We are a small firm that builds greenhouse machines to order, each for one grower. Our customers plant leafy seedlings such as pak choi by hand and can no longer find the crews, so we want a tracked, ride-on robot that transplants six rows at a time.

1. We expect to build 30 a year. It is a middle-priced product, so cost matters, but not above reliable planting.
2. Rows stand 160 mm apart. Spacing along the row is set between 100 and 250 mm, and planting depth between 60 and 75 mm.
3. It works astride existing beds that are 40 to 100 mm high and up to 900 mm wide on top, with 45-degree shoulders, without damaging them.
4. It takes the growers' plug trays: 540 x 280 x 40.5 mm, 12 x 6 cells at 44 mm pitch. Plants stand up to 65 mm above the plug. Empty trays stay aboard, undamaged, for reuse.
5. It plants at least 4,500 seedlings an hour while running.
6. One rider of up to 100 kg runs it, with at least ten spare trays of 3 kg each aboard.
7. It passes a doorway 1.8 m wide and 2.4 m high with trays aboard. Ready to plant, it is at most 3.4 m long. Empty, it weighs at most 900 kg.
8. It travels at 1.2 km/h or more, turns on the spot, and climbs and holds on a 1 in 10 ramp.
9. It carries its own 230 V supply of 5 kW, with no trailing cable.
10. It works outdoors and under glass from 0 to 45 °C, in dew, dust and wet soil.
11. Soil is closed against the plants in the same pass. The rider can put this function out of use.
12. A stop can be given from the riding position and from beside the machine. It removes power from all motion, lets no raised load fall, and needs a deliberate restart.

The designer's answer:

**What the brief fixes**

1. *Cycle.* 4,500 plants an hour, six at a time, allows 4.8 s a cycle.
2. *Travel load.* At the limits (900 kg, a rider, 13 trays) the machine weighs 10.2 kN. The ramp takes 1.0 kN and soil drag, taken as 10 %, another 1.0 kN. The tracks touch the ground over 1,185 mm and stand 1,280 mm apart. With friction of 0.6, a turn on the spot needs 0.6 x 10.2 x 1.185 / 4 / 1.28 = 1.4 kN a track.

**Layout**

3. *Stop to plant.* Planting on the move needs duckbills that travel backwards at ground speed. Stopping costs about 0.8 s a cycle, which 4.8 s can bear, and the planter then only moves up and down.
4. *Pick while planting.* Picking takes 2.6 s, spreading the plugs 0.6 s, and dropping, planting and moving on up to 3.8 s. In sequence that is 7.0 s, or 3,100 plants an hour. So six guide tubes with gates hold one set of plugs while the planter works on the last.
5. *Stack upwards.* The tray conveyor lies over the generator and compressor. The generator is 426 mm deep; behind the machine it would stretch 3.00 m to 3.43 m. The rider sits at the front, facing the trays and console, and so must look round to see ahead. Lest it run someone down, a touch-sensitive bumper across the front must trip the stop relay; its depth, 0.25 m at most, has to cover the stopping distance.

**From 44 mm cells to 160 mm rows**

6. *Every second cell.* Six grippers stand 88 mm apart, and a cylinder shifts them 44 mm for the other half of the row. At 44 mm, neither the 50 mm gripper bodies nor the 65 mm tubes would fit.
7. *Moving tubes.* Fixed chutes would lean 18 degrees at the outside (180 mm over 550) and 4 inside, so leaves would drag and plugs arrive unevenly. Instead the tubes hang upright from six carriages on one rail. Their travels are 180, 108 and 36 mm, or 5:3:1, so drums with radii of 55, 33 and 11 mm move them by wire rope from one servo. The tube's 62 mm bore passes a 38.4 mm square plug, 54 mm across corners.
8. *Needles.* Gripping stems would bruise the plants. Four 2.5 mm spring-steel needles go 30 mm into each plug at 10 degrees. Drawn back into fixed sheaths, they strip it off. The plant has 75 mm of free height below the yoke, but the ejector's two arms, 38 mm apart, lie 64 mm above the plug.
9. *Head.* At about 15 kg (an estimate), covering 480 mm in 0.7 s needs 4.5 m/s², or 68 N; the chain drive gives 170 N. The 32 mm lift cylinder pulls 276 N at 4 bar, more than the whole head's 147 N.
10. *Tray feed.* A plain belt could slip and lose the cell position. Cross rods on two roller chains lie between the cell rows. Torque is limited to 4 N m, or 4 / 0.0323 = 124 N at the rods. Empty trays drop onto a belt that carries them forward to the rider.

**Putting plugs into beds of different heights**

11. *Ball screw lift.* The raised points stand 354 mm over the ground. They travel 314 mm for 60 mm depth in the highest bed and 389 mm for 75 mm in the lowest. A plain cylinder stops only at its ends, so a braked 750 W servo turns a 10 mm lead screw with 400 mm of travel, set by an ultrasonic bed sensor. It gives 2.4 x 2π / 0.010 x 0.9 = 1,357 N, or 226 N a duckbill.
12. *Offset push.* The screw stands 225 mm from the duckbills. At the 4,000 N peak, 900 N m over carriages 135 mm apart puts 3.3 kN on each of four, rated 11.4 kN. The nut rocks on trunnions, so bending does not tilt it.
13. *Duckbills.* Two 40 mm cylinders each push a rod that swings six jaws. A 10 mm stroke on a 65 mm lever moves each jaw's lower edge 28 mm, and the 56 mm gap passes a plug 54 mm across corners. Each point pushes soil aside with 503 / 6 x 65 / 206 = 26 N.
14. *Covering.* Twelve nylon discs on seven sprung arms follow the bed. A hand-worked plunger locks their shaft raised or lowered.

**Tracks and frame**

15. *Drives.* Each 1.5 kW servo with a 40:1 gearbox gives 270 N m, or 3.55 kN at the 76 mm sprocket radius, against the 1.9 kN needed to turn (1.4 plus half the soil drag). Its brake holds 10 x 40 = 400 N m; the ramp asks 1.0 / 2 x 76 = 38 N m. A separate 6010 bearing carries the track's pull, but it stands 44 mm from the teeth, so the gearbox shaft still takes the overhang's moment: 7.9 kN x 44 mm = 348 N m at a stall, to be checked against the gearbox's rating.
16. *Wheels and idlers.* In reverse the front wheel turns the tight track upwards and carries 5.8 kN. That bends its 30 mm 42CrMo4 journal to 153 MPa, or 340 at a stall; fatigue at its 1 mm fillet has to be worked out. At a 600 N m stall the idler takes 15.7 kN, and its spigots bear at 15,700 / (2 x 24 x 7) = 47 MPa.
17. *Frame.* Chassis and upper frame are S235 weldments, bolted together. The platform rails are 50 x 40 x 5 S355 tube: the rider, 0.795 m out, bends them to 1,000 x 795 / 2 / 10,270 = 39 MPa; with the cabinets it is about 54 MPa, an estimate, of the 355 at which S355 yields.

**Making 30 a year**

- Frames: sawn tube and cut plate, jig-welded and painted. Rail holes are tapped from a jig after welding, and thin tube gets welded thread bushes.
- Jaws: 1.5 mm stainless 304, folded. The half cone has five facets, so every bend is straight.
- Cups and tube collars: printed PETG, as 180 of each a year do not repay a mould.
- Wheels: dished 5 mm S355 discs, spun and welded to turned hubs.
- The head's plate, beam and gripper bar, and the spreader's carriers and drums: milled or turned 6061 aluminium. Covers, cabinets and shelves: folded sheet.
- Bought: tracks, servos, cylinders, rails, ball screw, chains, bearings, generator, compressor, seat and controls.

**Power, cables and stopping**

Six servo drives sit in the left cabinet, the controller and valve board in the right. A cable chain feeds the head; hanging loops feed the gates and duckbills. Stop buttons on the console and the right side act on a two-channel relay. It drops the contactor and safe torque off, applies the brakes and vents the air until reset. A check valve holds the head up.

**Assembly and service**

1. Weld and paint; fit wheels, drives and tracks.
2. Lower in the compressor and generator while the deck is open, then bolt on the upper frame.
3. Fit the planter, the spreader, the recovery belt and the conveyor.
4. Fit the gantry and head, the covering unit, cabinets, console, seat and racks.
5. Run cables and air lines, test the stop circuit, home the axes and plant a trial bed.

To change a track, the idler slides forward 22 mm. Its clamp bolts are reached from inboard, above the bed.

**Check against the brief**

| Need | Verdict |
|---|---|
| 30 a year, middle price | No moulds needed; not costed: parts and hours must be priced before release |
| Rows, spacing, depth | 160 mm met; spacing set by the tracks; reach allows 81 mm depth in the lowest bed before the limit switch trips; accuracy to be tested |
| Beds | Missed in practice on the largest: track beams clear it by 10 mm a side, but its 1,100 mm foot fills the gap between the tracks. Both side frames must move outward on longer cross members; the tracks, 1.46 m over all, have 80 mm a side before they widen the machine |
| Trays and plants | Tray size met; 65 mm height met between the ejector's arms, but wider leaves of that height just touch them, so the arms must rise 3 mm, to 67, on longer sheaths; tray return to be tested |
| 4,500 an hour | 3.8 s on the planting side; overlap to be tested |
| Rider, spare trays | Met: 100 kg, 13 shelves |
| Doorway, length | Met: 1.62 m wide, about 2.10 m high with planted trays on top, 3.00 m long, or about 3.1 m with the covering discs pushed back by the highest bed; the front bumper may add 0.25 m, still under 3.4 m |
| 900 kg | Estimated at 680 kg with the generator, perhaps 765 with the heavy running gear; to be weighed |
| Travel | 1.41 km/h met; ramp and turning force met by calculation; balance with the rider ahead of the tracks to be tested |
| 230 V, 5 kW | Met with the generator; compressor starting under load to be tested, also on the inverter |
| 0 to 45 °C, wet soil | Sealed bearings and gasketed cabinets, whose filtered vents still admit dew, so their boards need coating; cabinet heat to be tested, with drives rated above the 45 °C air they draw in; under glass, the petrol generator's exhaust needs open vents, and even these may leave deadly carbon monoxide: a battery with a 5 kW inverter must replace it, its capacity, weight and price to be worked out |
| Covering | Provided; the rider can put it out of use with the plunger, but must climb down and walk to the rear; soil closing to be tested |
| Stop | Provided, but the gates spring open when the air vents, so plugs waiting in the tubes drop: they need cylinders that a spring shuts and air opens, the spring strong enough to catch a falling plug; to be tested on every machine |

Weak spots still open: 26 N at each point may be too little in heavy soil; the force must be measured there, and larger cylinders fitted if it is higher. The inner rope bends round a drum only 18 times its diameter, so a rig must show its life. The idler has no recoil spring, so a stone in the track loads it directly: it needs one, or a fork sized for that load. Over a bed, the covering plunger needs a bar to ease it; how the bar grips the shaft is to be settled.

**Open points**

The model that follows doesn't have these changes yet:

- Release waits for: battery supply, front bumper, gate cylinders, wider track stance, idler spring or stronger fork, coated boards.
- Release doesn't wait for: ejector arms, bar for the covering shaft.

design.py (build123d, millimetres) builds the pieces and their assembly, and ends with product, the parts list, where each made piece names the folder of its shop programs. Its other words: bodies: what moves as one, the first standing still; joins: how the copies of a body hold; joints: a tree, each at 0 in the pose drawn; stops: copies that meet at the end of a range; loops: pins that close a linkage; couples: gears, screws, belts and cables; springs: their two ends; cables: drawn only; order: each copy with the way it comes from, and how far; yearly: how many are made in a year; drives: what moves each axis. Part 1 of 6:

FILE: design.py
"""Tracked six-row plug seedling transplanter. x across, y forward, z up; y = 0 is the rear face of the portal."""
import functools
import math
from collections import defaultdict
from contextlib import contextmanager

from build123d import *


X, Y, Z = Vector(1, 0, 0), Vector(0, 1, 0), Vector(0, 0, 1)
SIDES = (-1, 1)
SIDE_NAME = {-1: "left", 1: "right"}
CUT = Mode.SUBTRACT
ON_FLOOR = (Align.CENTER, Align.CENTER, Align.MIN)

ROWS, ROW_PITCH = 6, 160
CELL = 44  # pitch of the tray's cells; a gripper takes every second one
ROW_X = [(k - (ROWS - 1) / 2) * ROW_PITCH for k in range(ROWS)]
GRIPPER_X = [(k - (ROWS - 1) / 2) * 2 * CELL for k in range(ROWS)]
ROW_Y = 190  # line of the guide tubes and cups

STEEL, S355, SHEET = "mild steel S235", "structural steel S355", "steel DC01"
INOX, ALU, SOFT_ALU = "stainless steel 304", "aluminium 6061-T6", "aluminium 5052-H32"
BLACK, WHITE, GREY = "#1a1d20 paint", "#e6e7e3 paint", "#56636a paint"
ZINC, BRIGHT, SILVER = "zinc steel", "stainless steel", "aluminium"
CREAM = "#ddd3ae plastic"

PITCH = {3: 0.5, 4: 0.7, 5: 0.8, 6: 1, 8: 1.25, 10: 1.5, 12: 1.75, 16: 2}
CLEAR = {3: 3.4, 4: 4.5, 5: 5.5, 6: 6.6, 8: 9, 10: 11, 12: 13.5, 16: 17.5}
CAP_HEAD = {3: (5.5, 2.5), 4: (7, 3), 5: (8.5, 4), 6: (10, 5), 8: (13, 6), 10: (16, 8), 12: (18, 10)}  # ISO 4762: head, key
BUTTON_HEAD = {4: (7.6, 2.2, 2.5), 5: (9.5, 2.75, 3), 6: (10.5, 3.3, 4)}  # ISO 7380: head, height, key
HEXAGON = {4: (7, 2.8, 3.2), 5: (8, 3.5, 4.7), 6: (10, 4, 5.2), 8: (13, 5.3, 6.8), 10: (16, 6.4, 8.4), 12: (18, 7.5, 10.8), 16: (24, 10, 14.8)}  # flats, bolt head, nut


# ---------------------------------------------------------------- features that many pieces share

def facing(point, way=Z, x_dir=None):
    """The place at a point whose z runs along way."""
    way = Vector(way)
    return Plane(Vector(point), x_dir or (Y if abs(way.X) > 0.99 else X - way * way.X / way.length ** 2), way).location


def block(xs, ys, zs, mode=Mode.ADD):
    with Locations((sum(xs) / 2, sum(ys) / 2, sum(zs) / 2)):
        Box(abs(xs[1] - xs[0]), abs(ys[1] - ys[0]), abs(zs[1] - zs[0]), mode=mode)


def rods(points, way, d, length, mode=Mode.ADD):
    with Locations(*[facing(p, way) for p in points]):
        Cylinder(d / 2, length, align=ON_FLOOR, mode=mode)


def holes(points, way, d, depth):
    rods(points, way, d, depth, CUT)


def blind_holes(points, way, d, depth):
    """Holes that end in the drill's point."""
    holes(points, way, d, depth)
    with Locations(*[facing(Vector(p) + way * depth, way) for p in points]):
        Cone(d / 2, 0, 0.3 * d, align=ON_FLOOR, mode=CUT)


def grid(xs, ys, zs):
    return [Vector(x, y, z) for x in xs for y in ys for z in zs]


def row(count, pitch, middle=0):
    return [middle + (k - (count - 1) / 2) * pitch for k in range(count)]


def both(value, middle=0):
    return (middle - value, middle + value)


def polar(radius, degrees):
    return radius * math.cos(math.radians(degrees)), radius * math.sin(math.radians(degrees))


def bolt_circle(d, count=4, first=45):
    return [polar(d / 2, first + k * 360 / count) for k in range(count)]


def box_tube(along, length, w, h, wall, mitres=(0, 0), bevels=(0, 0)):
    """Square or oblong tube about the origin: w on the next axis after along."""
    w_dir = Vector(along.Z, along.X, along.Y)
    plane = Plane((0, 0, 0), w_dir, along)
    slant = max(w, h) * any(mitres + bevels)
    with BuildSketch(plane) as section:
        RectangleRounded(w, h, wall + 1)
        RectangleRounded(w - 2 * wall, h - 2 * wall, 1, mode=CUT)
    extrude(section.sketch, amount=length / 2 + slant, both=True)
    for end, mitre, bevel in zip(SIDES, mitres, bevels):
        if slant:
            normal = along - w_dir * math.tan(math.radians(mitre)) - plane.y_dir * math.tan(math.radians(bevel))
            split(bisect_by=Plane(along * end * length / 2, z_dir=normal * -end))


def turned(profile):
    """Revolves the (radius, z) outline about z."""
    with BuildSketch(Plane.XZ) as half:
        Polygon(*profile, align=None)
    revolve(half.sketch, Axis.Z)


def sleeve(bore, outside, length, edge=0.5):
    """Outline of a ring or plain shaft with broken edges, standing on z = 0."""
    r, big = bore / 2, outside / 2
    inside = [(r + edge, length), (r, length - edge), (r, edge), (r + edge, 0)] if bore else [(0, length), (0, 0)]
    return [(big - edge, 0), (big, edge), (big, length - edge), (big - edge, length), *inside]


def folded(plane, corners, t, width, radius=None):
    """Sheet of thickness t whose mid-line runs through corners, with its bends, extruded both ways to width."""
    points, radius = [Vector(c) for c in corners], radius or t
    ways = [(b - a).normalized() for a, b in zip(points, points[1:])]
    pairs = list(zip(ways[:1] + ways, ways + ways[-1:]))
    across = [Z.cross(a + b) * (t / 2 / (1 + a.dot(b))) for a, b in pairs]
    with BuildSketch(plane) as section:
        Polygon(*[p + n for p, n in zip(points, across)], *[p - n for p, n in zip(points, across)][::-1], align=None)
        for p, n, (a, b) in list(zip(points, across, pairs))[1:-1]:
            inward = n * math.copysign(1, a.cross(b).Z)
            fillet(section.vertices().sort_by_distance(p + inward)[0], radius)
            fillet(section.vertices().sort_by_distance(p - inward)[0], radius + t)
    extrude(section.sketch, amount=width / 2, both=True)


def slots(points, way, along, d, travel, depth):
    """Slotted holes that start at points and let a screw be set along a direction."""
    with BuildSketch(*[Plane(Vector(p), along, way) for p in points]) as outline:
        SlotCenterToCenter(travel, d)
    extrude(outline.sketch, amount=depth, dir=way, mode=CUT)


def bent_wire(corners, d, radius):
    with BuildLine() as path:
        FilletPolyline(*corners, radius=radius)
    line = path.wires()[0]
    with BuildSketch(Plane(line @ 0, z_dir=line % 0)) as section:
        Circle(d / 2)
    sweep(section.sketch, line)


def wrap(wheels, grow=0):
    """The face inside a belt that lies round wheels (u, v, radius), listed anticlockwise."""
    runs = []
    for (u, v, r), (s, t, q) in zip(wheels, wheels[1:] + wheels[:1]):
        angle = math.degrees(math.atan2(t - v, s - u) - math.acos((r - q) / math.hypot(s - u, t - v)))
        runs.append((angle, Vector(u, v) + Vector(polar(r + grow, angle)), Vector(s, t) + Vector(polar(q + grow, angle))))
    edges = []
    for (angle, start, end), (after, onward, _), (s, t, q) in zip(runs, runs[1:] + runs[:1], wheels[1:] + wheels[:1]):
        middle = Vector(s, t) + Vector(polar(q + grow, angle + (after - angle) % 360 / 2))
        edges += [Edge.make_line(start, end), Edge.make_three_point_arc(end, middle, onward)]
    return Face(Wire(edges))


def stations(wheels, grow, count, first=0):
    """Evenly spaced points along such a belt, each with its heading."""
    line = wrap(wheels, grow).outer_wire()
    return [(line @ ((k + first) / count % 1), line % ((k + first) / count % 1)) for k in range(count)]


def tapped(d, points, way, depth, pitch=None, male=False):
    return [{"male": male, "d": d, "pitch": pitch or PITCH[d], "from": tuple(Vector(p)), "to": tuple(Vector(p) + way * depth)} for p in points]


# ---------------------------------------------------------------- parts list, places and order of assembly

pieces, makers, at = {}, {}, defaultdict(list)
bodies, joins, joints, stops, loops, couples, springs, drives, cables = defaultdict(list, frame=[]), [], [], [], [], [], [], [], []
benches = [[]]  # the order of assembly, and that of each group that is being built aside


def made(name, material, finish, **more):
    def listed(function):
        pieces[name] = {"folder": function.__name__[5:], "material": material, "finish": finish, **more}
        makers[name] = functools.cache(function)
        return makers[name]
    return listed


def bought(name, what, material=None, finish=None, grams=None, **more):
    def listed(function):
        given = {"bought": what, "material": material, "finish": finish, "grams": grams, **more}
        pieces[name] = {key: value for key, value in given.items() if value is not None}
        makers[name] = functools.cache(function)
        return makers[name]
    return listed


def copies(name, places, on="frame"):
    names = []
    for place in places if isinstance(places, list) else [places]:
        at[name].append(place if isinstance(place, Location) else Location(Vector(place)))
        names.append(f"{name}-{len(at[name])}")
    bodies[on] += names
    return names


def step(names, come=Z, travel=300, **how):
    way = how or {"from": tuple(Vector(come)), "travel": travel}
    benches[-1].append({"put": list(names), **(way if benches[-1] else {})})


def put(name, places, come=Z, travel=300, on="frame", weld=(), press=(), glue=(), **how):
    """Copies of a piece, as one step; each is joined to all of weld, press or glue. Gives their names."""
    names = copies(name, places, on)
    step(names, come, travel, **how)
    for kind, others in (("weld", weld), ("press", press), ("glue", glue)):
        joins.extend([new, old, kind] for new in names for old in others)
    return names


@contextmanager
def group(name, come=Z, travel=300, **how):
    benches.append([])
    yield
    steps = benches.pop()
    benches[-1].append({"group": name, "steps": steps})
    benches[-1].append({"put": ["@" + name], **(how or {"from": tuple(Vector(come)), "travel": travel})})


def joint(name, kind, on, point, axis, span=None, **more):
    """A joint, and the body of the same name that it moves."""
    joints.append({"name": name, "type": kind, "on": on, "moves": name, "at": tuple(Vector(point)), "axis": tuple(Vector(axis)), **({"range": span} if span else {}), **more})


def moved(place, point):
    return (place * Location(Vector(point))).position


def aimed(place, way):
    return moved(place, way) - place.position


# ---------------------------------------------------------------- standard parts

def hexagon(flats, z0, z1, mode=Mode.ADD):
    with BuildSketch(Plane.XY.offset(z0)) as section:
        RegularPolygon(flats / 2, 6, major_radius=False)
    extrude(section.sketch, amount=z1 - z0, mode=mode)


def make_screw(kind, d, length):
    tip = [(0, -length), (d / 2 - 0.5, -length), (d / 2, 0.5 - length), (d / 2, 0)]
    with BuildPart() as screw:
        if kind == "Cap screw":
            head, key = CAP_HEAD[d]
            turned([*tip, (head / 2, 0), (head / 2, 0.9 * d), (head / 2 - 0.1 * d, d), (0, d)])
            hexagon(key, 0.45 * d, d, CUT)
        elif kind == "Button screw":
            head, high, key = BUTTON_HEAD[d]
            turned([*tip, (head / 2, 0), (head / 2, 0.15 * high), (0.4 * head, 0.6 * high), (0.22 * head, high), (0, high)])
            hexagon(key, 0.4 * high, high, CUT)
        elif kind == "Set screw":
            turned([*tip, (0, 0)])
            hexagon(d / 2, -0.4 * d, 0, CUT)
        else:
            turned([*tip, (0, 0)])
            hexagon(HEXAGON[d][0], 0, HEXAGON[d][1])
    return screw.part


def make_nut(d):
    with BuildPart() as nut:
        hexagon(HEXAGON[d][0], 0, HEXAGON[d][2])
        Hole(d / 2)
    return nut.part


def make_ring(bore, outside, width, edge=0.3):
    with BuildPart() as ring:
        turned(sleeve(bore, outside, width, edge))
    return ring.part


def way_in(come, travel, then):
    return {"path": [tuple(come * travel), tuple(then)]} if then else {"come": come, "travel": travel}


def screws(d, length, points, way, on="frame", kind="Cap screw", travel=None, then=None):
    """Screws whose heads bear at points and whose shanks point along way; then: a move aside that gets them clear."""
    name = f"{kind} M{d}x{length}" + ", thread lock" * (length < 3 * d)  # a short screw can't keep its preload
    standard = {"Cap screw": "ISO4762", "Button screw": "ISO7380", "Set screw": "ISO4026", "Hexagon bolt": "ISO4017"}[kind]
    if name not in pieces:
        bought(name, f"{standard} M{d}x{length}", finish="blackened steel" if kind in ("Cap screw", "Set screw") else ZINC)(functools.partial(make_screw, kind, d, length))
    return put(name, [facing(p, -way) for p in points], on=on, **way_in(-way, travel or length + 5, then))


def nuts(d, points, way, on="frame", travel=25, then=None):
    """Nuts that bear at points and stand off along way."""
    if f"Nut M{d}" not in pieces:
        bought(f"Nut M{d}", f"ISO4032 M{d}", finish=ZINC)(functools.partial(make_nut, d))
    return put(f"Nut M{d}", [facing(p, way) for p in points], on=on, **way_in(way, travel, then))


def dowels(d, length, points, way, on="frame", press=(), then=None):
    """Dowel pins that start at points and are driven in along way."""
    name = f"Dowel pin {d}x{length}"
    if name not in pieces:
        bought(name, f"ISO2338 {d}x{length}", finish=BRIGHT)(functools.partial(make_ring, 0, d, length, 0.4))
    return put(name, [facing(p, way) for p in points], on=on, press=press, **way_in(-way, length + 2, then))


BEARINGS = {"6002": (15, 20.4, 32, 9), "6005": (25, 32, 47, 12), "6006": (30, 38, 55, 13), "6010": (50, 60, 80, 16)}  # bore, over the inner ring, outside, width
NIP = 0.01  # off the radius of a bearing's seat: N7


def bearing(size, point, way, inner_on, outer_on, seat=(), shaft=(), travel=30):
    """A sealed ball bearing that stands on point and comes in from way."""
    bore, middle, outside, width = BEARINGS[size]
    if f"Bearing {size} inner ring" not in pieces:
        what = (f"sealed ball bearing {size}-2RS {bore} x {outside} x {width}", "bearing steel", "ground steel")
        bought(f"Bearing {size} inner ring", *what)(functools.partial(make_ring, bore, middle, width, 1 if bore >= 30 else 0.3))
        bought(f"Bearing {size} outer ring", *what)(functools.partial(make_ring, middle + 0.2, outside, width))
    inner, outer = copies(f"Bearing {size} inner ring", facing(point, way), inner_on), copies(f"Bearing {size} outer ring", facing(point, way), outer_on)
    step(inner + outer, way, travel)
    joins.extend([outer[0], other, "press"] for other in seat)
    joins.extend([inner[0], other, "press"] for other in shaft)
    return inner


def motor_shaft(d, start, end):
    """A motor's shaft along z, with a parallel key or, if it is thin, a flat on the +x side."""
    rods([(0, 0, start)], Z, d, end - start)
    if d in KEYS:
        with BuildSketch(Plane.YZ) as slot:
            with Locations((0, (start + end) / 2)):
                SlotOverall(end - start - 6, KEYS[d][0], rotation=90)
        extrude(slot.sketch, amount=KEYS[d][1])
    else:
        block((d / 2 - FLAT, d), both(d), (start + 8, end), CUT)


def servo_plugs(frame, start, length):
    """The mouths of the power and the encoder plug."""
    return [Vector(0, frame / 2 + 14, start - share * length) for share in (0.65, 0.9)]


PLUGS = {}


def servo_case(frame, start, length):
    """A servo motor's case behind z = start: flange, stator, brake and encoder cap, and two plugs on +y."""
    for z, long, size, corner in ((start, 0.1 * length, frame, 0.08), (start - 0.1 * length, 0.7 * length, frame - 2, 0.2), (start - 0.8 * length, 0.2 * length, frame - 8, 0.25)):
        with BuildSketch(Plane.XY.offset(z)) as section:
            Rectangle(size, size)
            chamfer(section.vertices(), corner * frame)
        extrude(section.sketch, amount=-long)
    rods(servo_plugs(frame, start, length), -Y, 0.22 * frame, frame / 2)


def geared_servo(name, what, grams, frame, motor_length, d, length, pilot, circle, thread, collar, shaft, end_thread=0):
    """Lists a servo with its planetary gearbox as gearbox, motor and output shaft. The mounting face lies on z = 0; collar and shaft: (diameter, end)."""
    bolts = [(u, v, 0) for u, v in bolt_circle(circle)]
    PLUGS[f"{name} motor"] = servo_plugs(frame, -length, motor_length)

    @bought(f"{name} gearbox", what, "steel and aluminium", SILVER, grams[0], threads=tapped(thread, bolts, -Z, 2 * thread))
    def gearbox():
        with BuildPart() as case:
            rods([(0, 0, 0)], -Z, d, 0.75 * length)
            block(both(frame / 2), both(frame / 2), (-length, -0.75 * length))
            rods([(0, 0, 0)], Z, pilot, 3)
            holes([(0, 0, 3)], -Z, collar[0] + 0.1, 33)
            holes(bolts, -Z, thread, 2 * thread)
        return case.part

    @bought(f"{name} motor", what, "steel and aluminium", "black paint", grams[1])
    def motor():
        with BuildPart() as case:
            servo_case(frame, -length, motor_length)
        return case.part

    @bought(f"{name} output", what, "steel", "bright steel", grams[2], threads=tapped(end_thread, [(0, 0, shaft[1])], -Z, 30) if end_thread else None)
    def output():
        with BuildPart() as part:
            rods([(0, 0, -30)], Z, collar[0], collar[1] + 30)
            motor_shaft(shaft[0], collar[1], shaft[1])
            if end_thread:
                holes([(0, 0, shaft[1])], -Z, end_thread, 30)
        return part.part


KEYS = {19: (6, 12, 12.3), 32: (10, 19, 19.3)}  # DIN 6885: width, top of the key, floor of the hub's keyway
FLAT = 1


def keyway(bore, z0, z1):
    block((0, KEYS[bore][2]), both(KEYS[bore][0] / 2), (z0, z1), CUT)


def put_servo(name, place, come, on, turns, travel=200):
    """Gives the gearbox and the output shaft."""
    names = copies(f"{name} gearbox", place, on) + copies(f"{name} output", place, turns) + copies(f"{name} motor", place, on)
    step(names, come, travel)
    return names[:2]


def shoulder_screws(d, length, points, way, on):
    """Shoulder screws whose shoulders seat at points and whose threads go in along way."""
    thread, deep, head, high = {5: (4, 6, 9, 4), 10: (8, 12, 16, 7)}[d]
    name = f"Shoulder screw {d}x{length}"
    if name not in pieces:
        @bought(name, f"shoulder screw {d} x {length}, M{thread}, with locking patch", "stainless steel", BRIGHT, threads=tapped(thread, [(0, 0, 0)], -Z, deep, male=True))
        def screw():
            with BuildPart() as part:
                turned([(0, -deep), (thread / 2 - 0.5, -deep), (thread / 2, 0.5 - deep), (thread / 2, 0), (d / 2 - 0.02, 0), (d / 2 - 0.02, length),
                        (head / 2, length), (head / 2, length + high - 0.5), (head / 2 - 0.5, length + high), (0, length + high)])
                hexagon(d / 2, length + 1.5, length + high, CUT)
            return part.part
    return put(name, [facing(p, -way) for p in points], -way, length + deep + 3, on)


def tapping_screws(length, points, way, on="frame"):
    name = f"Tapping screw 4.2x{length}"
    if name not in pieces:
        @bought(name, f"TAPPING 4.2x{length}", finish=ZINC)
        def screw():
            with BuildPart() as part:
                turned([(0, -length), (2.1, 3 - length), (2.1, 0), (4, 0), (4, 1.8), (2.6, 3.1), (0, 3.1)])
                block(both(2), both(0.4), (1.5, 3.1), CUT)
                block(both(0.4), both(2), (1.5, 3.1), CUT)
            return part.part
    return put(name, [facing(p, -way) for p in points], -way, length + 5, on)


PILOT, STUD_L = 3.2, 16  # hole for a 4.2 tapping screw; length of an earth stud


@bought("Earth stud", "weld stud M6 x 16 with ring terminal, toothed washer and nut", "steel", ZINC, 9)
def make_earth_stud():
    with BuildPart() as stud:
        turned([(0, 0), (6, 0), (6, 4), (3, 4), (3, STUD_L - 0.5), (2.5, STUD_L), (0, STUD_L)])
        hexagon(HEXAGON[6][0], 4, 4 + HEXAGON[6][2])
    return stud.part


# Size 15 profile rail: it lies on z = 0 and runs along x
GUIDE = "profile rail and carriage 15, standard, cut to length, 11.4 kN"
GUIDE_H, GUIDE_SEAT, CARRIAGE_L, CARRIAGE_HOLES, STOP_L, STOP_H = 28, 9.7, 61.4, both(13), 14, 22


def guide_holes(length, with_stops=True):
    return row(int((length - 12) // 60) + 1, 60) + list(both((length + STOP_L) / 2)) * with_stops


def guide_section(length, play, mode=Mode.ADD):
    half = [(7.5 + play, -play), (7.5 + play, 6.75), (5.5 + play, 8.7), (5.5 + play, 10.2), (7.5 + play, 12), (7.5 + play, 15 + play)]
    with BuildSketch(Plane.YZ) as section:
        Polygon(*half, *[(-u, v) for u, v in reversed(half)], align=None)
    extrude(section.sketch, amount=length / 2, both=True, mode=mode)


def make_guide_rail(length):
    with BuildPart() as rail:
        guide_section(length, 0)
        with Locations(*grid(guide_holes(length, False), [0], [15])):
            CounterBoreHole(2.25, 3.75, 15 - GUIDE_SEAT)
    return rail.part


@bought("Rail carriage", GUIDE, "bearing steel", "ground steel", 180, threads=tapped(4, grid(CARRIAGE_HOLES, CARRIAGE_HOLES, [GUIDE_H]), -Z, 6))
def make_rail_carriage():
    with BuildPart() as carriage:
        block(both(19.7), both(17), (4.3, GUIDE_H))
        block(both(CARRIAGE_L / 2), both(16.5), (4.3, 26.8))
        guide_section(CARRIAGE_L, 0.15, CUT)
        holes(grid(CARRIAGE_HOLES, CARRIAGE_HOLES, [GUIDE_H]), -Z, 4, 6)
    return carriage.part


@made("End stop", "acetal (POM)", "black plastic")
def make_end_stop():
    with BuildPart() as stop:
        block(both(STOP_L / 2), both(12.5), (0, STOP_H))
        holes([(0, 0, 0)], Z, CLEAR[4], STOP_H)
    return stop.part


def put_guide(name, length, place, on, carriages, with_stops=True):
    """A rail with its screws, carriages (offset, body) and end stops. Gives the carriages and the stops."""
    # on welded tube the holes of both rails are tapped from one jig after welding; the rails are bedded on epoxy shim in that jig,
    # and the second is tightened as the carriages run along it
    if name not in pieces:
        bought(name, GUIDE, "bearing steel", "ground steel", round(1.45 * length))(functools.partial(make_guide_rail, length))
    up, along = aimed(place, Z), aimed(place, X)
    put(name, place, up, 40, on)
    screws(4, 16, [moved(place, (u, 0, GUIDE_SEAT)) for u in guide_holes(length, False)], -up, on)
    blocks = [put("Rail carriage", place * Pos(u, 0, 0), on=body, path=[tuple(along * (length / 2 + 32 - u)), tuple(up * 40)])[0] for u, body in carriages]
    ends = []
    if with_stops:
        ends = put("End stop", [place * Pos(u, 0, 0) for u in guide_holes(length)[-2:]], up, 40, on)
        screws(4, 30, [moved(place, (u, 0, STOP_H)) for u in guide_holes(length)[-2:]], -up, on)
    return blocks, ends


SWITCH_SCREWS, SWITCH_T, SWITCH_NOSE = both(9), 10, 32  # limit switches


@bought("Limit switch", "inductive proximity switch, flat, 8 mm, 24 V PNP", "PBT-GF30", "#e08a1e plastic", 18)
def make_limit_switch():
    with BuildPart() as switch:
        with BuildSketch():
            with Locations((0, SWITCH_NOSE / 2 - 4)):
                RectangleRounded(30, SWITCH_NOSE + 8, 2)
        extrude(amount=SWITCH_T)
        holes(grid(SWITCH_SCREWS, [0], [0]), Z, CLEAR[4], SWITCH_T)
    return switch.part


def put_limit_switch(point, out, toward):
    """Lies on a face that looks out, with its nose toward the carriage."""
    place = facing(point, out, toward.cross(out))
    put("Limit switch", place, out, 12)
    screws(4, 16, [moved(place, (u, 0, SWITCH_T)) for u in SWITCH_SCREWS], -out)


# Oval flange bearing KFL002 for a 15 mm shaft: it stands on z = 0, its bolts lie along x
SHAFT_D, FLANGE_BOLTS, FLANGE_T = 15, both(26.5), 6  # the shafts are bright bar h9, soft enough for set screws to bite
FLANGE_UNIT = "oval flanged bearing unit KFL002, shaft 15, bolts 53 apart"


@bought("Flange bearing housing", FLANGE_UNIT, "zinc", "#b4b8ba paint", 60)
def make_flange_bearing_housing():
    with BuildPart() as housing:
        with BuildSketch():
            add(wrap([(FLANGE_BOLTS[0], 0, 7), (0, 0, 18)]))
            add(wrap([(0, 0, 18), (FLANGE_BOLTS[1], 0, 7)]))
        extrude(amount=FLANGE_T)
        rods([(0, 0, 0)], Z, 35, 13)
        holes([(0, 0, 0)], Z, 22.2, 13)
        holes(grid(FLANGE_BOLTS, [0], [0]), Z, 7, FLANGE_T)
    return housing.part


@bought("Flange bearing ring", FLANGE_UNIT, "bearing steel", "ground steel", 30, threads=tapped(4, [(0, 11, 16.5)], -Y, 3.5))
def make_flange_bearing_ring():
    with BuildPart() as ring:
        turned([(r, z + 1) for r, z in sleeve(SHAFT_D + 0.02, 22, 19, 0.3)])
        holes([(0, 0, 16.5)], Y, 4, 11)
    return ring.part


def put_flange_bearing(place, turns):
    out = aimed(place, Z)
    step(copies("Flange bearing housing", place) + copies("Flange bearing ring", place, turns), out, 70)
    screws(6, 16, [moved(place, (u, 0, FLANGE_T)) for u in FLANGE_BOLTS], -out)
    screws(4, 4, [moved(place, (0, SHAFT_D / 2 + 4, 16.5))], -aimed(place, Y), turns, "Set screw")


def pen_cylinder(name, bore, stroke, double=True, fitted=""):
    """Lists a round air cylinder. The shoulder behind its threaded nose lies on z = 0; the rod, drawn in, ends at z = ROD_END; a second port is on +y."""
    barrel, nose, rod = {10: (12, 8, 4), 16: (18, 10, 5)}[bore]
    action = "double acting" if double else "single acting with spring return"
    what, length = f"round air cylinder {bore} x {stroke}, {action}, {round(0.1 * math.pi * bore ** 2)} N at 4 bar{fitted}", 46 + stroke

    @bought(f"{name} body", what, "stainless steel 304 and aluminium", SILVER, round(2 * bore + 0.5 * stroke), threads=tapped(nose, [(0, 0, 0)], Z, 8, 1, True))
    def body():
        with BuildPart() as part:
            r = barrel / 2
            turned([(0, -length), (r, -length), (r, 10 - length), (r - 0.6, 10 - length), (r - 0.6, -10), (r, -10), (r, 0), (nose / 2, 0), (nose / 2, 8), (0, 8)])
            rods([(0, 0, -length)], -Z, 8, 10)
            if double:
                rods([(0, 0, NOSE_PORT.Z)], Y, 8, NOSE_PORT.Y)
            holes([(0, 0, 8)], -Z, rod + 0.1, stroke + 20)
        return part.part

    @bought(f"{name} rod", what, "stainless steel", "chrome", round(0.25 * bore + 0.15 * stroke), threads=tapped(rod, [(0, 0, ROD_END)], -Z, 15, male=True))
    def piston_rod():
        with BuildPart() as part:
            rods([(0, 0, ROD_END)], -Z, rod, ROD_END + stroke + 12)
        return part.part


ROD_END, COMPACT_ROD, NOSE_PORT = 28, 7, Vector(0, 19, -5)


def compact_cylinder(name, bore, stroke, side, circle, grams, fitted="reed switches"):
    """Lists a compact air cylinder. Its front face lies on z = 0."""
    what, length, bolts = f"compact air cylinder {bore} x {stroke}, double acting, inside thread M8, with {fitted}", 45 + stroke, grid(both(circle / 2), both(circle / 2), [0])

    @bought(f"{name} body", what, "aluminium", SILVER, grams, threads=tapped(6, bolts, -Z, 12))
    def body():
        with BuildPart() as part:
            with BuildSketch():
                RectangleRounded(side, side, 6)
                with GridLocations(side, 12, 2, 2):
                    Rectangle(6, 4, mode=CUT)
            extrude(amount=-length)
            rods([(0, 0, -8), (0, 0, 8 - length)], Y, 12, side / 2 + 12)
            holes([(0, 0, 0)], -Z, 12.1, stroke + 25)
            holes(bolts, -Z, 6, 12)
        return part.part

    @bought(f"{name} rod", what, "stainless steel", "chrome", round(20 + 0.85 * stroke), threads=tapped(8, [(0, 0, COMPACT_ROD)], -Z, 14))
    def piston_rod():
        with BuildPart() as part:
            rods([(0, 0, COMPACT_ROD)], -Z, 12, COMPACT_ROD + stroke + 25)
            holes([(0, 0, COMPACT_ROD)], -Z, 8, 14)
        return part.part


def put_cylinder(name, place, on, moves, newtons, speed, out=0, travel=45):
    """The cylinder and the drive that it is; out: how far its rod is drawn out."""
    names = copies(f"{name} body", place, on) + copies(f"{name} rod", place * Pos(0, 0, out), moves)
    step(names, -aimed(place, Z), travel + out)
    drives.append({"joint": moves, "by": names, "rated": newtons, "peak": newtons, "speed": speed})
    return names


# The three small axes share one geared servo's face: a pilot of 40, four M5 on 52, and a 14 mm shaft with a flat
SMALL_PILOT, SMALL_BOLTS, SMALL_SHAFT, SMALL_END, MOUNT_T = 40, bolt_circle(52), 14, 52, 8
for ratio in (5, 10):
    geared_servo(f"Servo i{ratio}", f"AC servo motor 400 W 1.27 N m 3000 rpm with absolute encoder, planetary gearbox {ratio}:1 with long shaft", (850, 1200, 110),
                 60, 110, 60, 75, SMALL_PILOT, 52, 5, (17, 5), (SMALL_SHAFT, SMALL_END))
HOUSING_L = 40  # bearing housing of the idler shafts
HOUSING_PROFILE = [(16.5, 3), (SMALL_PILOT / 2 - 0.5, 3), (SMALL_PILOT / 2, 2.5), (SMALL_PILOT / 2, 0), (30.5, 0), (31, -0.5), (31, 0.5 - HOUSING_L), (30.5, -HOUSING_L),
                   (16.5, -HOUSING_L), (16 - NIP, 0.5 - HOUSING_L), (16 - NIP, 10 - HOUSING_L), (13, 10 - HOUSING_L), (13, -7), (16 - NIP, -7), (16 - NIP, 2.5)]
STUB_PROFILE = [(0, -2 - HOUSING_L), (9.5, -2 - HOUSING_L), (10, -1.5 - HOUSING_L), (10, 1 - HOUSING_L), (7.5 + NIP / 2, 1 - HOUSING_L), (7.5 + NIP / 2, 4), (7, 4.5),
                (7, SMALL_END - 0.5), (6.5, SMALL_END), (0, SMALL_END)]


def small_face(centre=(0, 0)):
    """Cuts the holes of that face into the sketch."""
    with Locations(centre):
        Circle(SMALL_PILOT / 2 + 0.15, mode=CUT)
        with Locations(*SMALL_BOLTS):
            Circle(CLEAR[5] / 2, mode=CUT)


@made("Idler housing", ALU, SILVER)
def make_idler_housing():
    with BuildPart() as housing:
        turned(HOUSING_PROFILE)
        holes([(u, v, 0) for u, v in SMALL_BOLTS], -Z, 5, 11)
    return housing.part


@made("Idler stub", "stainless steel 303", BRIGHT)
def make_idler_stub():
    with BuildPart() as stub:
        turned(STUB_PROFILE)
    return stub.part


def put_small_servo(ratio, place, turns, rated, speed):
    out = aimed(place, Z)
    names = put_servo(f"Servo i{ratio}", place, -out, "frame", turns, 70)
    screws(5, 16, [moved(place, (u, v, MOUNT_T)) for u, v in SMALL_BOLTS], -out)
    return {"by": names, "rated": rated, "peak": 2.5 * rated, "speed": speed}


def put_idler(place, turns):
    out = aimed(place, Z)
    with group(turns, -out, 70):
        housing = put("Idler housing", place)
        with group(f"{turns} stub", -out, 110):  # it goes in by a sleeve on its bearing's outer ring
            stub = put("Idler stub", place, on=turns)
            bearing("6002", moved(place, (0, 0, 1 - HOUSING_L)), out, turns, "frame", housing, stub, 110)
        bearing("6002", moved(place, (0, 0, -7)), out, turns, "frame", housing, stub, 70)  # pressed on both rings at once, with stub and housing on the anvil
    screws(5, 16, [moved(place, (u, v, MOUNT_T)) for u, v in SMALL_BOLTS], -out)


# Roller chain 08B-1 to ISO 606, on 16-tooth sprockets
CHAIN_PITCH, CHAIN_TEETH, CHAIN_H, ROLLER_D, CHAIN_PIN_D = 12.7, 16, 11.8, 8.5, 4.45
CHAIN_INSIDE, CHAIN_PLATES, CHAIN_W, PIN_EXTENSION = 7.75, 14.5, 17, 14  # between the plates, over them, over the pins; an extended pin's stub
CHAIN_R = CHAIN_PITCH * CHAIN_TEETH / (2 * math.pi)
CHAIN_SCREW = 14  # from the teeth to the hub's set screw


def chain_pins(pitches, every=1):
    """(y, z) of the pins of a chain round sprockets at y = 0 and y = pitches further on."""
    span, half = pitches * CHAIN_PITCH, CHAIN_TEETH // 2
    top = [(k * CHAIN_PITCH, CHAIN_R) for k in range(pitches)]
    top += [(span + u, v) for u, v in (polar(CHAIN_R, 90 - 180 * k / half) for k in range(half))]
    return (top + [(span - y, -z) for y, z in top])[::every]


def make_roller_chain(pitches, extended=0, way=X):
    """extended: every so many pins stand out along way."""
    pins = [Vector(p) for p in chain_pins(pitches)]
    ways = [(b - a).normalized() for a, b in zip(pins[-1:] + pins, pins[1:] + pins[:1])]
    edges = [[p + Z.cross(w) * side * high + w * step_on for p, w in zip(pins, ways) for step_on, high in ((-2.6, CHAIN_H / 2), (2.6, CHAIN_H / 2), (CHAIN_PITCH / 2, 4))] for side in SIDES]
    with BuildPart() as chain:
        with BuildSketch(Plane.YZ.offset(-CHAIN_PLATES / 2), Plane.YZ.offset(CHAIN_INSIDE / 2)):
            Polygon(*edges[1], align=None)
            Polygon(*edges[0], align=None, mode=CUT)
        extrude(amount=(CHAIN_PLATES - CHAIN_INSIDE) / 2)
        rods([(-CHAIN_PLATES / 2 + 1, p.X, p.Y) for p in pins], X, ROLLER_D, CHAIN_PLATES - 2)
        rods([(-CHAIN_W / 2, p.X, p.Y) for p in pins], X, CHAIN_PIN_D, CHAIN_W)
        if extended:
            rods([(way.X * CHAIN_W / 2, p.X, p.Y) for p in pins[::extended]], way, CHAIN_PIN_D, PIN_EXTENSION)
    return chain.part


def make_chain_sprocket(bore):
    """Teeth about z = 0, the hub toward -z, its set screw on +x; a roller's seat lies on +x."""
    with BuildPart() as sprocket:
        with BuildSketch():
            Circle(CHAIN_R + 2)
            with PolarLocations(CHAIN_R, CHAIN_TEETH):
                Circle(ROLLER_D / 2 + 0.15, mode=CUT)
                Polygon((-1.5, -4), (4, -6), (4, 6), (-1.5, 4), align=None, mode=CUT)
        extrude(amount=3.6, both=True)
        rods([(0, 0, 0)], -Z, 40, 22)
        Hole(bore / 2 + 0.01)
        holes([(0, 0, -CHAIN_SCREW)], X, 6, 20)
    return sprocket.part


def put_sprocket(bore, place, on, come, travel):
    name = f"Chain sprocket {bore}"
    if name not in pieces:
        bought(name, f"sprocket 08B-1, 16 teeth, bore {bore}, with set screw", "steel C45", "blackened steel", 280,
               threads=tapped(6, [(20, 0, -CHAIN_SCREW)], -X, 20 - bore / 2))(functools.partial(make_chain_sprocket, bore))
    return put(name, place, come, travel, on)[0]


def tighten_sprocket(place, on, shaft_r):
    screws(6, 10, [moved(place, (shaft_r + 10, 0, -CHAIN_SCREW))], -aimed(place, X), on, "Set screw")


# ================================================================ chassis

TUBE, WALL = 40, 3  # the frame tube
RAIL_X, RAIL_W, RAIL_H = 510, 60, 80  # chassis rails and track beams
RAIL_OUT = RAIL_X + RAIL_W / 2
RAIL_Y, RAIL_TOP = (400, 1460), 400
BEAM_Y, BEAM_Z, BEAM_WALL = (690, 1790), 120, 4
BEAM_TOP = BEAM_Z + RAIL_H / 2
LEG_Y = (880, 1170)
FRONT_LEG_Y, FRONT_LEG_TOP = RAIL_Y[1] + RAIL_W / 2, 430
DRAIN_D, DRAIN_Z = 8, BEAM_TOP + 10  # the front legs are open on top, and drain just above their welds
CROSS_Y = (440, 1020, FRONT_LEG_Y)
WHEEL_Y, WHEEL_Z, WHEEL_D = (810, 1050, 1290, 1530, 1740), 112, 150
CARRIER = (FRONT_LEG_Y, 385)
SPROCKET = (1650, 400)
DRIVE_PLATE_Y, DRIVE_PLATE_T, DRIVE_PLATE_TOP = (FRONT_LEG_Y + RAIL_W / 2, 1725), 15, 475
DRIVE_PILOT, DRIVE_SPIGOT, DRIVE_CIRCLE = 80, 88, 110
AXLE_D, JOURNAL_D, TIP_JOURNAL_D, AXLE_FILLET = 40, 29.98, 24.98, 1  # sliding fits in the 6006 and the 6005 bearing
TRACK_X, TRACK_W = 640, 180
HUB_L, HUB_D, BELL_D = 144, 55, 65  # the bell takes the inner bearing
LUG_Y, LUG_T, TENSION_Z = 700, 15, 182  # track tensioner
CLAMP_Y, CLAMP_Z, CLAMP_PAD_T = (712, 748), 135, 10  # bolts that lock the idler's slider from inboard, above the bed
BEAM_LOW = BEAM_Z - RAIL_H / 2  # nothing between the tracks hangs lower: it clears a bed 100 high and 900 wide on top, with shoulders of 45 degrees

DECK_TOP, DECK_WALL = 480, 4
DECK_Z = DECK_TOP - TUBE / 2
GUARD_X, GUARD_END = 615, 650
PORTAL_X = 325  # centre of the portal posts
POST_X, REAR_Y, FRONT_Y = 500, 350, 1250  # centres of the main posts
UPRIGHT_X = 300  # planter uprights
SCREW_Y, SCREW_PLATE_T = 415, 12  # the planter's ball screw and the plates of its bearings
FOOT_T, FOOT_HOLES = 6, (45, 85)
GENERATOR_FEET = grid((-510, 280), (GUARD_END - TUBE / 2, CROSS_Y[1]), [DECK_TOP])
RECEIVER_FEET = grid((-205, -125), (REAR_Y, GUARD_END - TUBE / 2), [DECK_TOP])
POST_SCREWS = [s * (POST_X - h) for s in SIDES for h in FOOT_HOLES]
PORTAL_SCREWS = [s * PORTAL_X + k * FOOT_HOLES[0] for s in SIDES for k in SIDES]
UPRIGHT_SCREWS = [s * UPRIGHT_X + k * FOOT_HOLES[0] for s in SIDES for k in SIDES]

PLATFORM_TOP, PLATFORM_END = 330, 2370  # foot platform, console and seat
PLATFORM_X, PLATFORM_RAIL_H = RAIL_OUT - DRIVE_PLATE_T - TUBE / 2, 50  # rider and cabinets bend its two rails to 54 MPa
PLATFORM_CROSS_Y = (1770, 2020, PLATFORM_END - TUBE / 2)
GRATING, GRATING_X, GRATING_Y, DIVIDER_X = 20, row(7, 55), row(3, 78, sum(PLATFORM_CROSS_Y[1:]) / 2), 235
CABINET_MID, CABINET_FEET = 390, both(70)
CABINET_SCREWS = [s * CABINET_MID + x for s in SIDES for x in CABINET_FEET]
CONSOLE_X, SEAT_X, SEAT_TOP, SEAT_END, LIGHT = 185, 120, 800, 2670, 30
RUNG_X = (DIVIDER_X + LIGHT / 2, PLATFORM_X - TUBE / 2)
CONSOLE_TOP, CONSOLE_LEG_TOP, CONSOLE_SCREWS, SKIN = 1185, 1180, (1110, 1145), 1.5
COVER_Y, COVER_Z, HANGER_X, HANGER_T, LATCH_R = -20, 392, 562, 12, 38  # the covering shaft and its hangers
PLUNGER_THREAD, PLUNGER_D = 20, 10
HANGER_MOUTH = 120  # the shaft is laid into slots that open upward and to the rear
SENSOR_POST, SENSOR_SCREWS = 125, both(18)
SEAT_SCREWS, SEAT_BRACE = (2515, 2640), 100
BOLT_SLEEVE_D, BUSH_WELD, BUSH = 12, 2, {6: (12, 10), 8: (14, 14)}  # sleeves keep bolts from crushing a tube; bushes (diameter, length) give its wall a full thread
EARTH_X = -370


@made("Track beam", STEEL, BLACK)
def make_track_beam():
    with BuildPart() as beam:
        box_tube(Y, BEAM_Y[1] - BEAM_Y[0], RAIL_H, RAIL_W, BEAM_WALL)
        middle = sum(BEAM_Y) / 2
        holes(grid([-RAIL_W / 2], [y - middle for y in WHEEL_Y], [WHEEL_Z - BEAM_Z]), X, AXLE_D, RAIL_W)
        holes(grid([-RAIL_W / 2], [y - middle for y in CLAMP_Y], [CLAMP_Z - BEAM_Z]), X, CLEAR[12], RAIL_W)
    return beam.part


@made("Beam cap", STEEL, BLACK)
def make_beam_cap():
    with BuildPart() as cap:
        with BuildSketch(Plane.XZ):
            RectangleRounded(RAIL_W, RAIL_H, BEAM_WALL + 1)
        extrude(amount=-WALL)
    return cap.part


@made("Clamp pad", STEEL, BLACK)
def make_clamp_pad():
    with BuildPart() as pad:
        with BuildSketch():
            SlotCenterToCenter(CLAMP_Y[1] - CLAMP_Y[0], 30, 90)
        extrude(amount=-CLAMP_PAD_T)
        holes(grid([0], both((CLAMP_Y[1] - CLAMP_Y[0]) / 2), [0]), -Z, 10, CLAMP_PAD_T)
    return pad.part


@made("Chassis leg", STEEL, BLACK)
def make_chassis_leg():
    with BuildPart() as leg:
        box_tube(Z, RAIL_TOP - RAIL_H - BEAM_TOP, RAIL_W, RAIL_W, WALL)
    return leg.part


@made("Front leg", STEEL, BLACK)
def make_front_leg():
    with BuildPart() as leg:
        box_tube(Z, FRONT_LEG_TOP - BEAM_TOP, RAIL_W, RAIL_W, BEAM_WALL)
        holes([(-RAIL_W / 2, 0, CARRIER[1] - (FRONT_LEG_TOP + BEAM_TOP) / 2)], X, AXLE_D, RAIL_W)
        holes([(0, -RAIL_W / 2, DRAIN_Z - (FRONT_LEG_TOP + BEAM_TOP) / 2)], Y, DRAIN_D, BEAM_WALL)
    return leg.part


@made("Chassis rail", STEEL, BLACK)
def make_chassis_rail():
    with BuildPart() as rail:
        box_tube(Y, RAIL_Y[1] - RAIL_Y[0], RAIL_H, RAIL_W, WALL)
    return rail.part


@made("Cross member", STEEL, BLACK)
def make_cross_member():
    with BuildPart() as member:
        box_tube(X, 2 * RAIL_X - RAIL_W, RAIL_W, RAIL_W, WALL)
    return member.part


@made("Drive plate", STEEL, BLACK)
def make_drive_plate():
    y, z = SPROCKET
    with BuildPart() as plate:
        with BuildSketch(Plane.YZ):
            back, front, low, high = DRIVE_PLATE_Y[0] - y, DRIVE_PLATE_Y[1] - y, BEAM_TOP - z, DRIVE_PLATE_TOP - z
            Polygon((back, low), (front, low), (front, high - 30), (front - 30, high), (-50, high), (back, FRONT_LEG_TOP - z - 10), align=None)
            Circle(DRIVE_SPIGOT / 2 + 0.25, mode=CUT)
            with Locations(*bolt_circle(DRIVE_CIRCLE)):
                Circle(CLEAR[10] / 2, mode=CUT)
        extrude(amount=DRIVE_PLATE_T / 2, both=True)
    return plate.part


AXLE_SEAT = TRACK_X - HUB_L / 2 + 2  # where the inner bearing stands on its axle
AXLE_END = TRACK_X + HUB_L / 2 - 2 + 0.3
AXLE_START = RAIL_X - RAIL_W / 2  # it is welded through both walls, preheated; its journal is kept free of paint
AXLE_ROOT, AXLE_L, JOURNAL_L = AXLE_SEAT - AXLE_START, AXLE_END - AXLE_START, 16
# the front wheel is the track's corner: 5.8 kN at rated torque and 12.9 kN at a stall bend the journal to 153 and 340 MPa
AXLE_PROFILE = [(0, 0), (AXLE_D / 2 - 1, 0), (AXLE_D / 2 - 0.1, 0.9), (AXLE_D / 2 - 0.1, AXLE_ROOT - 2), (AXLE_D / 2 - 2, AXLE_ROOT), (JOURNAL_D / 2, AXLE_ROOT),
                (JOURNAL_D / 2, AXLE_ROOT + JOURNAL_L), (TIP_JOURNAL_D / 2, AXLE_L - JOURNAL_L), (TIP_JOURNAL_D / 2, AXLE_L - 0.8), (TIP_JOURNAL_D / 2 - 0.8, AXLE_L), (0, AXLE_L)]


@made("Stub axle", "alloy steel 42CrMo4", "bright steel")
def make_stub_axle():
    with BuildPart() as axle:
        turned(AXLE_PROFILE)
        fillet(axle.edges().filter_by_position(Axis.Z, *both(0.1, AXLE_ROOT)).filter_by(GeomType.CIRCLE).sort_by(SortBy.RADIUS)[0], AXLE_FILLET)
        holes([(0, 0, AXLE_L)], -Z, 8, 18)
    return axle.part


@made("Tension lug", STEEL, BLACK)
def make_tension_lug():
    with BuildPart() as lug:
        block(both(22.5), (0, LUG_T), (0, 45))
        holes([(0, 0, TENSION_Z - BEAM_TOP)], Y, 16, LUG_T)
    return lug.part


@made("Deck sill", STEEL, BLACK)
def make_deck_sill():
    with BuildPart() as sill:
        box_tube(Y, GUARD_END - REAR_Y + TUBE / 2, TUBE, TUBE, WALL)
    return sill.part


@made("Deck spacer", STEEL, BLACK)
def make_deck_spacer():
    with BuildPart() as spacer:
        box_tube(Y, 2 * TUBE, TUBE, TUBE, WALL)
    return spacer.part


def bush_seats(points, way, d, wall):
    """Holes for thread bushes, countersunk for a weld that is dressed flush."""
    holes(points, way, BUSH[d][0], wall)
    with Locations(*[facing(p, way) for p in points]):
        Cone(BUSH[d][0] / 2 + BUSH_WELD, BUSH[d][0] / 2, BUSH_WELD, align=ON_FLOOR, mode=CUT)


def thread_bush(d):
    Cylinder(BUSH[d][0] / 2, BUSH[d][1], align=(Align.CENTER, Align.CENTER, Align.MAX))
    holes([(0, 0, 0)], -Z, d, BUSH[d][1])


@made("Thread bush M6", STEEL, BLACK)
def make_thread_bush_m6():
    with BuildPart() as bush:
        thread_bush(6)
    return bush.part


@made("Thread bush M8", STEEL, BLACK)
def make_thread_bush_m8():
    with BuildPart() as bush:
        thread_bush(8)
    return bush.part


@made("Post sleeve", STEEL, BLACK)
def make_post_sleeve():
    with BuildPart() as tube:
        Cylinder(BOLT_SLEEVE_D / 2, TUBE)
        Hole(CLEAR[8] / 2)
    return tube.part


DECK_THREADS = {
    "Rear deck bar": POST_SCREWS + UPRIGHT_SCREWS + [p.X for p in RECEIVER_FEET[::2]],
    "Middle deck bar": [p.X for p in GENERATOR_FEET[::2] + RECEIVER_FEET[::2]],
    "Generator bearer": [p.X for p in GENERATOR_FEET[::2]],
    "Front deck bar": POST_SCREWS,
    "Guard bar": PORTAL_SCREWS,
    "Cabinet bearer": CABINET_SCREWS,
}


def deck_bar(name, half, **ends):
    box_tube(X, 2 * half, TUBE, TUBE, DECK_WALL, **ends)
    bush_seats(grid(DECK_THREADS[name], [0], [TUBE / 2]), -Z, 8, DECK_WALL)


def put_deck_bar(name, y, z, weld):
    bar = put(name, (0, y, z), weld=weld)
    put("Thread bush M8", grid(DECK_THREADS[name], [y], [z + TUBE / 2]), Z, 20, weld=bar)
    return bar


@made("Rear deck bar", STEEL, BLACK)
def make_rear_deck_bar():
    with BuildPart() as bar:
        deck_bar("Rear deck bar", GUARD_X - TUBE)
    return bar.part


@made("Middle deck bar", STEEL, BLACK)
def make_middle_deck_bar():
    with BuildPart() as bar:
        deck_bar("Middle deck bar", GUARD_X - TUBE)
    return bar.part


@made("Generator bearer", STEEL, BLACK)
def make_generator_bearer():
    with BuildPart() as bar:
        deck_bar("Generator bearer", RAIL_OUT)
    return bar.part


@made("Front deck bar", STEEL, BLACK)
def make_front_deck_bar():
    with BuildPart() as bar:
        deck_bar("Front deck bar", RAIL_OUT)
    return bar.part


@made("Guard bar", STEEL, BLACK)
def make_guard_bar():
    with BuildPart() as bar:
        deck_bar("Guard bar", GUARD_X - TUBE / 2, mitres=(45, -45))
        bush_seats(grid(SENSOR_SCREWS, [-TUBE / 2], [0]), Y, 6, DECK_WALL)
    return bar.part


@made("Guard side", STEEL, BLACK)
def make_guard_side():
    with BuildPart() as bar:
        box_tube(Y, GUARD_END - TUBE / 2, TUBE, TUBE, DECK_WALL, bevels=(-45, 0))
    return bar.part


@made("Platform rail", S355, BLACK)
def make_platform_rail():
    with BuildPart() as rail:
        box_tube(Y, PLATFORM_END - DRIVE_PLATE_Y[0], PLATFORM_RAIL_H, TUBE, 5)
    return rail.part


@made("Cabinet bearer", STEEL, BLACK)
def make_cabinet_bearer():
    with BuildPart() as bar:
        deck_bar("Cabinet bearer", PLATFORM_X - TUBE / 2)
    return bar.part


@made("Platform end", STEEL, BLACK)
def make_platform_end():
    with BuildPart() as bar:
        box_tube(X, 2 * PLATFORM_X - TUBE, TUBE, TUBE, DECK_WALL)
    return bar.part


@made("Grating bar", STEEL, BLACK)
def make_grating_bar():
    with BuildPart() as bar:
        box_tube(Y, PLATFORM_CROSS_Y[2] - PLATFORM_CROSS_Y[1] - TUBE, GRATING, GRATING, 2)
    return bar.part


@made("Grating divider", STEEL, BLACK)
def make_grating_divider():
    with BuildPart() as bar:
        box_tube(Y, PLATFORM_CROSS_Y[2] - PLATFORM_CROSS_Y[1] - TUBE, LIGHT, LIGHT, 2)
    return bar.part


@made("Grating rung", STEEL, BLACK)
def make_grating_rung():
    with BuildPart() as bar:
        box_tube(X, RUNG_X[1] - RUNG_X[0], GRATING, GRATING, 2)
    return bar.part

@made("Seat leg", STEEL, BLACK)
def make_seat_leg():
    with BuildPart() as leg:
        box_tube(Z, SEAT_TOP - TUBE - PLATFORM_TOP, TUBE, TUBE, WALL)
    return leg.part


@made("Seat arm", STEEL, BLACK)
def make_seat_arm():
    start = PLATFORM_END - TUBE
    with BuildPart() as arm:
        box_tube(Y, SEAT_END - start, TUBE, TUBE, DECK_WALL)
        holes(grid([0], [y - (SEAT_END + start) / 2 for y in SEAT_SCREWS], [TUBE / 2]), -Z, BOLT_SLEEVE_D, TUBE)
    return arm.part


@made("Seat brace", STEEL, BLACK)
def make_seat_brace():
    with BuildPart() as brace:
        box_tube(Y, SEAT_BRACE * math.sqrt(2), LIGHT, LIGHT, 2, (45, -45))
    return brace.part


@made("Console leg", STEEL, BLACK)
def make_console_leg():
    length = CONSOLE_LEG_TOP - PLATFORM_TOP
    with BuildPart() as leg:
        box_tube(Z, length, LIGHT, LIGHT, DECK_WALL)
        holes(grid([-LIGHT / 2], [0], [z - PLATFORM_TOP - length / 2 for z in CONSOLE_SCREWS]), X, 4, DECK_WALL)
    return leg.part


@made("Shaft hanger", STEEL, BLACK)
def make_shaft_hanger():
    top = DECK_TOP - TUBE - COVER_Z
    with BuildPart() as hanger:
        with BuildSketch(Plane.YZ) as outline:
            Polygon((-40, -12), (-18, -LATCH_R - 19), (18, -LATCH_R - 19), (56, 10), (56, top), (16, top), (-40, 20), align=None)
            fillet(outline.vertices().filter_by(lambda v: v.Y < top - 1), 8)
            SlotCenterPoint(polar(30, HANGER_MOUTH), (0, 0), SHAFT_D + 3, mode=CUT)
        extrude(amount=HANGER_T / 2, both=True)
        holes(grid([-HANGER_T / 2], FLANGE_BOLTS, [0]), X, 6, HANGER_T)
        holes([(-HANGER_T / 2, 0, -LATCH_R)], X, PLUNGER_THREAD, HANGER_T)
    return hanger.part


@made("Sensor post", STEEL, BLACK)
def make_sensor_post():
    with BuildPart() as post:
        box_tube(Z, SENSOR_POST, RAIL_W, TUBE, WALL)
    return post.part


@made("Post cap", STEEL, BLACK)
def make_post_cap():
    with BuildPart() as cap:
        with BuildSketch():
            RectangleRounded(RAIL_W, TUBE, WALL + 1)
        extrude(amount=WALL)
    return cap.part


def weld_chassis():
    rail, leg, plate, sill, spacers = {}, {}, {}, {}, {}
    for s in SIDES:
        with group(f"{SIDE_NAME[s]} side frame", X * s):
            x = s * RAIL_X
            beam = put("Track beam", (x, sum(BEAM_Y) / 2, BEAM_Z))
            legs = put("Chassis leg", grid([x], LEG_Y, [(BEAM_TOP + RAIL_TOP - RAIL_H) / 2]), weld=beam)
            leg[s] = put("Front leg", (x, FRONT_LEG_Y, (BEAM_TOP + FRONT_LEG_TOP) / 2), weld=beam)
            rail[s] = put("Chassis rail", (x, sum(RAIL_Y) / 2, RAIL_TOP - RAIL_H / 2), weld=legs + leg[s])
            plate[s] = put("Drive plate", (s * (RAIL_OUT - DRIVE_PLATE_T / 2), *SPROCKET), weld=beam + leg[s])
            put("Tension lug", (x, LUG_Y, BEAM_TOP), X * s, weld=beam)
            put("Clamp pad", facing((x - s * RAIL_W / 2, sum(CLAMP_Y) / 2, CLAMP_Z), X * s, Z), X * -s, 30, weld=beam)
            put("Beam cap", (x, BEAM_Y[1], BEAM_Z), Y, 30, weld=beam)
            put("Stub axle", [facing((s * AXLE_START, y, WHEEL_Z), X * s) for y in WHEEL_Y], X * s, weld=beam)
            put("Stub axle", facing((s * AXLE_START, *CARRIER), X * s), X * s, weld=leg[s])
    put("Cross member", grid([0], CROSS_Y[:2], [RAIL_TOP - RAIL_W / 2 - 10]), weld=rail[-1] + rail[1])
    put("Cross member", (0, CROSS_Y[2], RAIL_TOP - RAIL_H + 10), weld=leg[-1] + leg[1])
    for s in SIDES:
        sill[s] = put("Deck sill", (s * RAIL_X, (GUARD_END + REAR_Y - TUBE / 2) / 2, RAIL_TOP + TUBE / 2), weld=rail[s])
        spacers[s] = put("Deck spacer", grid([s * RAIL_X], (CROSS_Y[1], FRONT_Y), [RAIL_TOP + TUBE / 2]), weld=rail[s])
    bars = put_deck_bar("Rear deck bar", REAR_Y, DECK_Z, sill[-1] + sill[1]) + put_deck_bar("Middle deck bar", GUARD_END - TUBE / 2, DECK_Z, sill[-1] + sill[1])
    put("Screw plate", (0, SCREW_Y, DECK_TOP - TUBE - SCREW_PLATE_T), Y, 100, weld=bars[:1])
    put_deck_bar("Generator bearer", CROSS_Y[1], DECK_Z, [spacers[s][0] for s in SIDES])
    front = put_deck_bar("Front deck bar", FRONT_Y, DECK_Z, [spacers[s][1] for s in SIDES])
    put("Earth stud", (EARTH_X, FRONT_Y, DECK_TOP), Z, 20, weld=front)
    sides = put("Guard side", [Location((s * (GUARD_X - TUBE / 2), (GUARD_END + TUBE / 2) / 2, DECK_Z), (0, 90 - 90 * s, 0)) for s in SIDES], weld=bars)
    guard = put_deck_bar("Guard bar", TUBE / 2, DECK_Z, sides)
    put("Thread bush M6", [facing((x, 0, DECK_Z), -Y) for x in SENSOR_SCREWS], -Y, 20, weld=guard)
    z = PLATFORM_TOP - TUBE / 2
    rails = [put("Platform rail", (s * PLATFORM_X, (PLATFORM_END + DRIVE_PLATE_Y[0]) / 2, PLATFORM_TOP - PLATFORM_RAIL_H / 2), Y, weld=leg[s] + plate[s])[0] for s in SIDES]
    bearers = [put_deck_bar("Cabinet bearer", y, z, rails)[0] for y in PLATFORM_CROSS_Y[:2]]
    end = put("Platform end", (0, PLATFORM_CROSS_Y[2], z), weld=rails)
    put("Grating bar", grid(GRATING_X, [sum(PLATFORM_CROSS_Y[1:]) / 2], [PLATFORM_TOP - GRATING / 2 - 4]), weld=bearers[1:] + end)
    for s, outer in zip(SIDES, rails):
        divider = put("Grating divider", (s * DIVIDER_X, sum(PLATFORM_CROSS_Y[1:]) / 2, PLATFORM_TOP - LIGHT / 2), weld=bearers[1:] + end)
        put("Grating rung", grid([s * sum(RUNG_X) / 2], GRATING_Y, [PLATFORM_TOP - GRATING / 2 - 4]), weld=[outer, *divider])
        post = put("Seat leg", (s * SEAT_X, PLATFORM_CROSS_Y[2], (PLATFORM_TOP + SEAT_TOP - TUBE) / 2), weld=end)
        arm = put("Seat arm", (s * SEAT_X, (SEAT_END + PLATFORM_END - TUBE) / 2, SEAT_TOP - TUBE / 2), weld=post)
        put("Post sleeve", grid([s * SEAT_X], SEAT_SCREWS, [SEAT_TOP - TUBE / 2]), Z, 50, weld=arm)
        put("Seat brace", Location((s * SEAT_X, PLATFORM_END + SEAT_BRACE / 2, SEAT_TOP - TUBE - SEAT_BRACE / 2), (45, 0, 0)), X * s, 60, weld=post + arm)
    for y, bearer in zip(PLATFORM_CROSS_Y, bearers):
        put("Console leg", [Location((s * CONSOLE_X, y, (PLATFORM_TOP + CONSOLE_LEG_TOP) / 2), (0, 0, 90 + 90 * s)) for s in SIDES], weld=[bearer])
    put("Shaft hanger", grid(both(HANGER_X), [COVER_Y], [COVER_Z]), -Z, 100, weld=guard)
    post = put("Sensor post", (0, TUBE / 2, DECK_TOP + SENSOR_POST / 2), weld=guard)
    put("Post cap", (0, TUBE / 2, DECK_TOP + SENSOR_POST), weld=post)


# ================================================================ tracks

TRACK_LINKS, TRACK_CORE, CARCASS, TREAD = 53, 10, 22, 15  # the steel cores lie TRACK_CORE under the running face
IDLER, IDLER_D, IDLER_HUB_L = (555, 125), 176, 100
TEETH, SPROCKET_ROOT, SPROCKET_TIP, SPROCKET_T = 8, 66, 84, 20
TRACK_WHEELS = [(*IDLER, IDLER_D / 2), (WHEEL_Y[-1], WHEEL_Z, WHEEL_D / 2), (*SPROCKET, SPROCKET_ROOT), (*CARRIER, WHEEL_D / 2)]
DISH_T, DISH_W, DISH_X, DISH_R = 5, 38, 44, 10  # the front wheel's webs bend to 96 MPa at the weld at rated torque, and to 215 at a stall
SPROCKET_HUB, SUPPORT_END, SUPPORT_FLANGE = (585, 655), 604, 10  # the hub runs in a bearing of its own, 44 from the teeth
FORK_T, FORK_H, BRIDGE_Y, BRIDGE_T = 8, 100, 648, 20  # the idler's fork
IDLER_SEAT, SPACER_T = IDLER_HUB_L / 2 - 2, 4
FORK_IN = IDLER_SEAT + SPACER_T + 0.2
SLIDER_END, SLIDER_Z, SLIDER_NOTCH = 900, BEAM_Z + 1, (41, 132)  # it straddles the first axle, and goes back 22 to change the track
SLIDER_L, SLIDER_W, SLIDER_WALL = SLIDER_END - BRIDGE_Y - BRIDGE_T, RAIL_W - 10, 5
SLIDER_X = RAIL_OUT - BEAM_WALL - SLIDER_W / 2  # the clamp bolts press it on the beam's outer wall
WASHER_T, THICK_WASHER_T = 3, 6
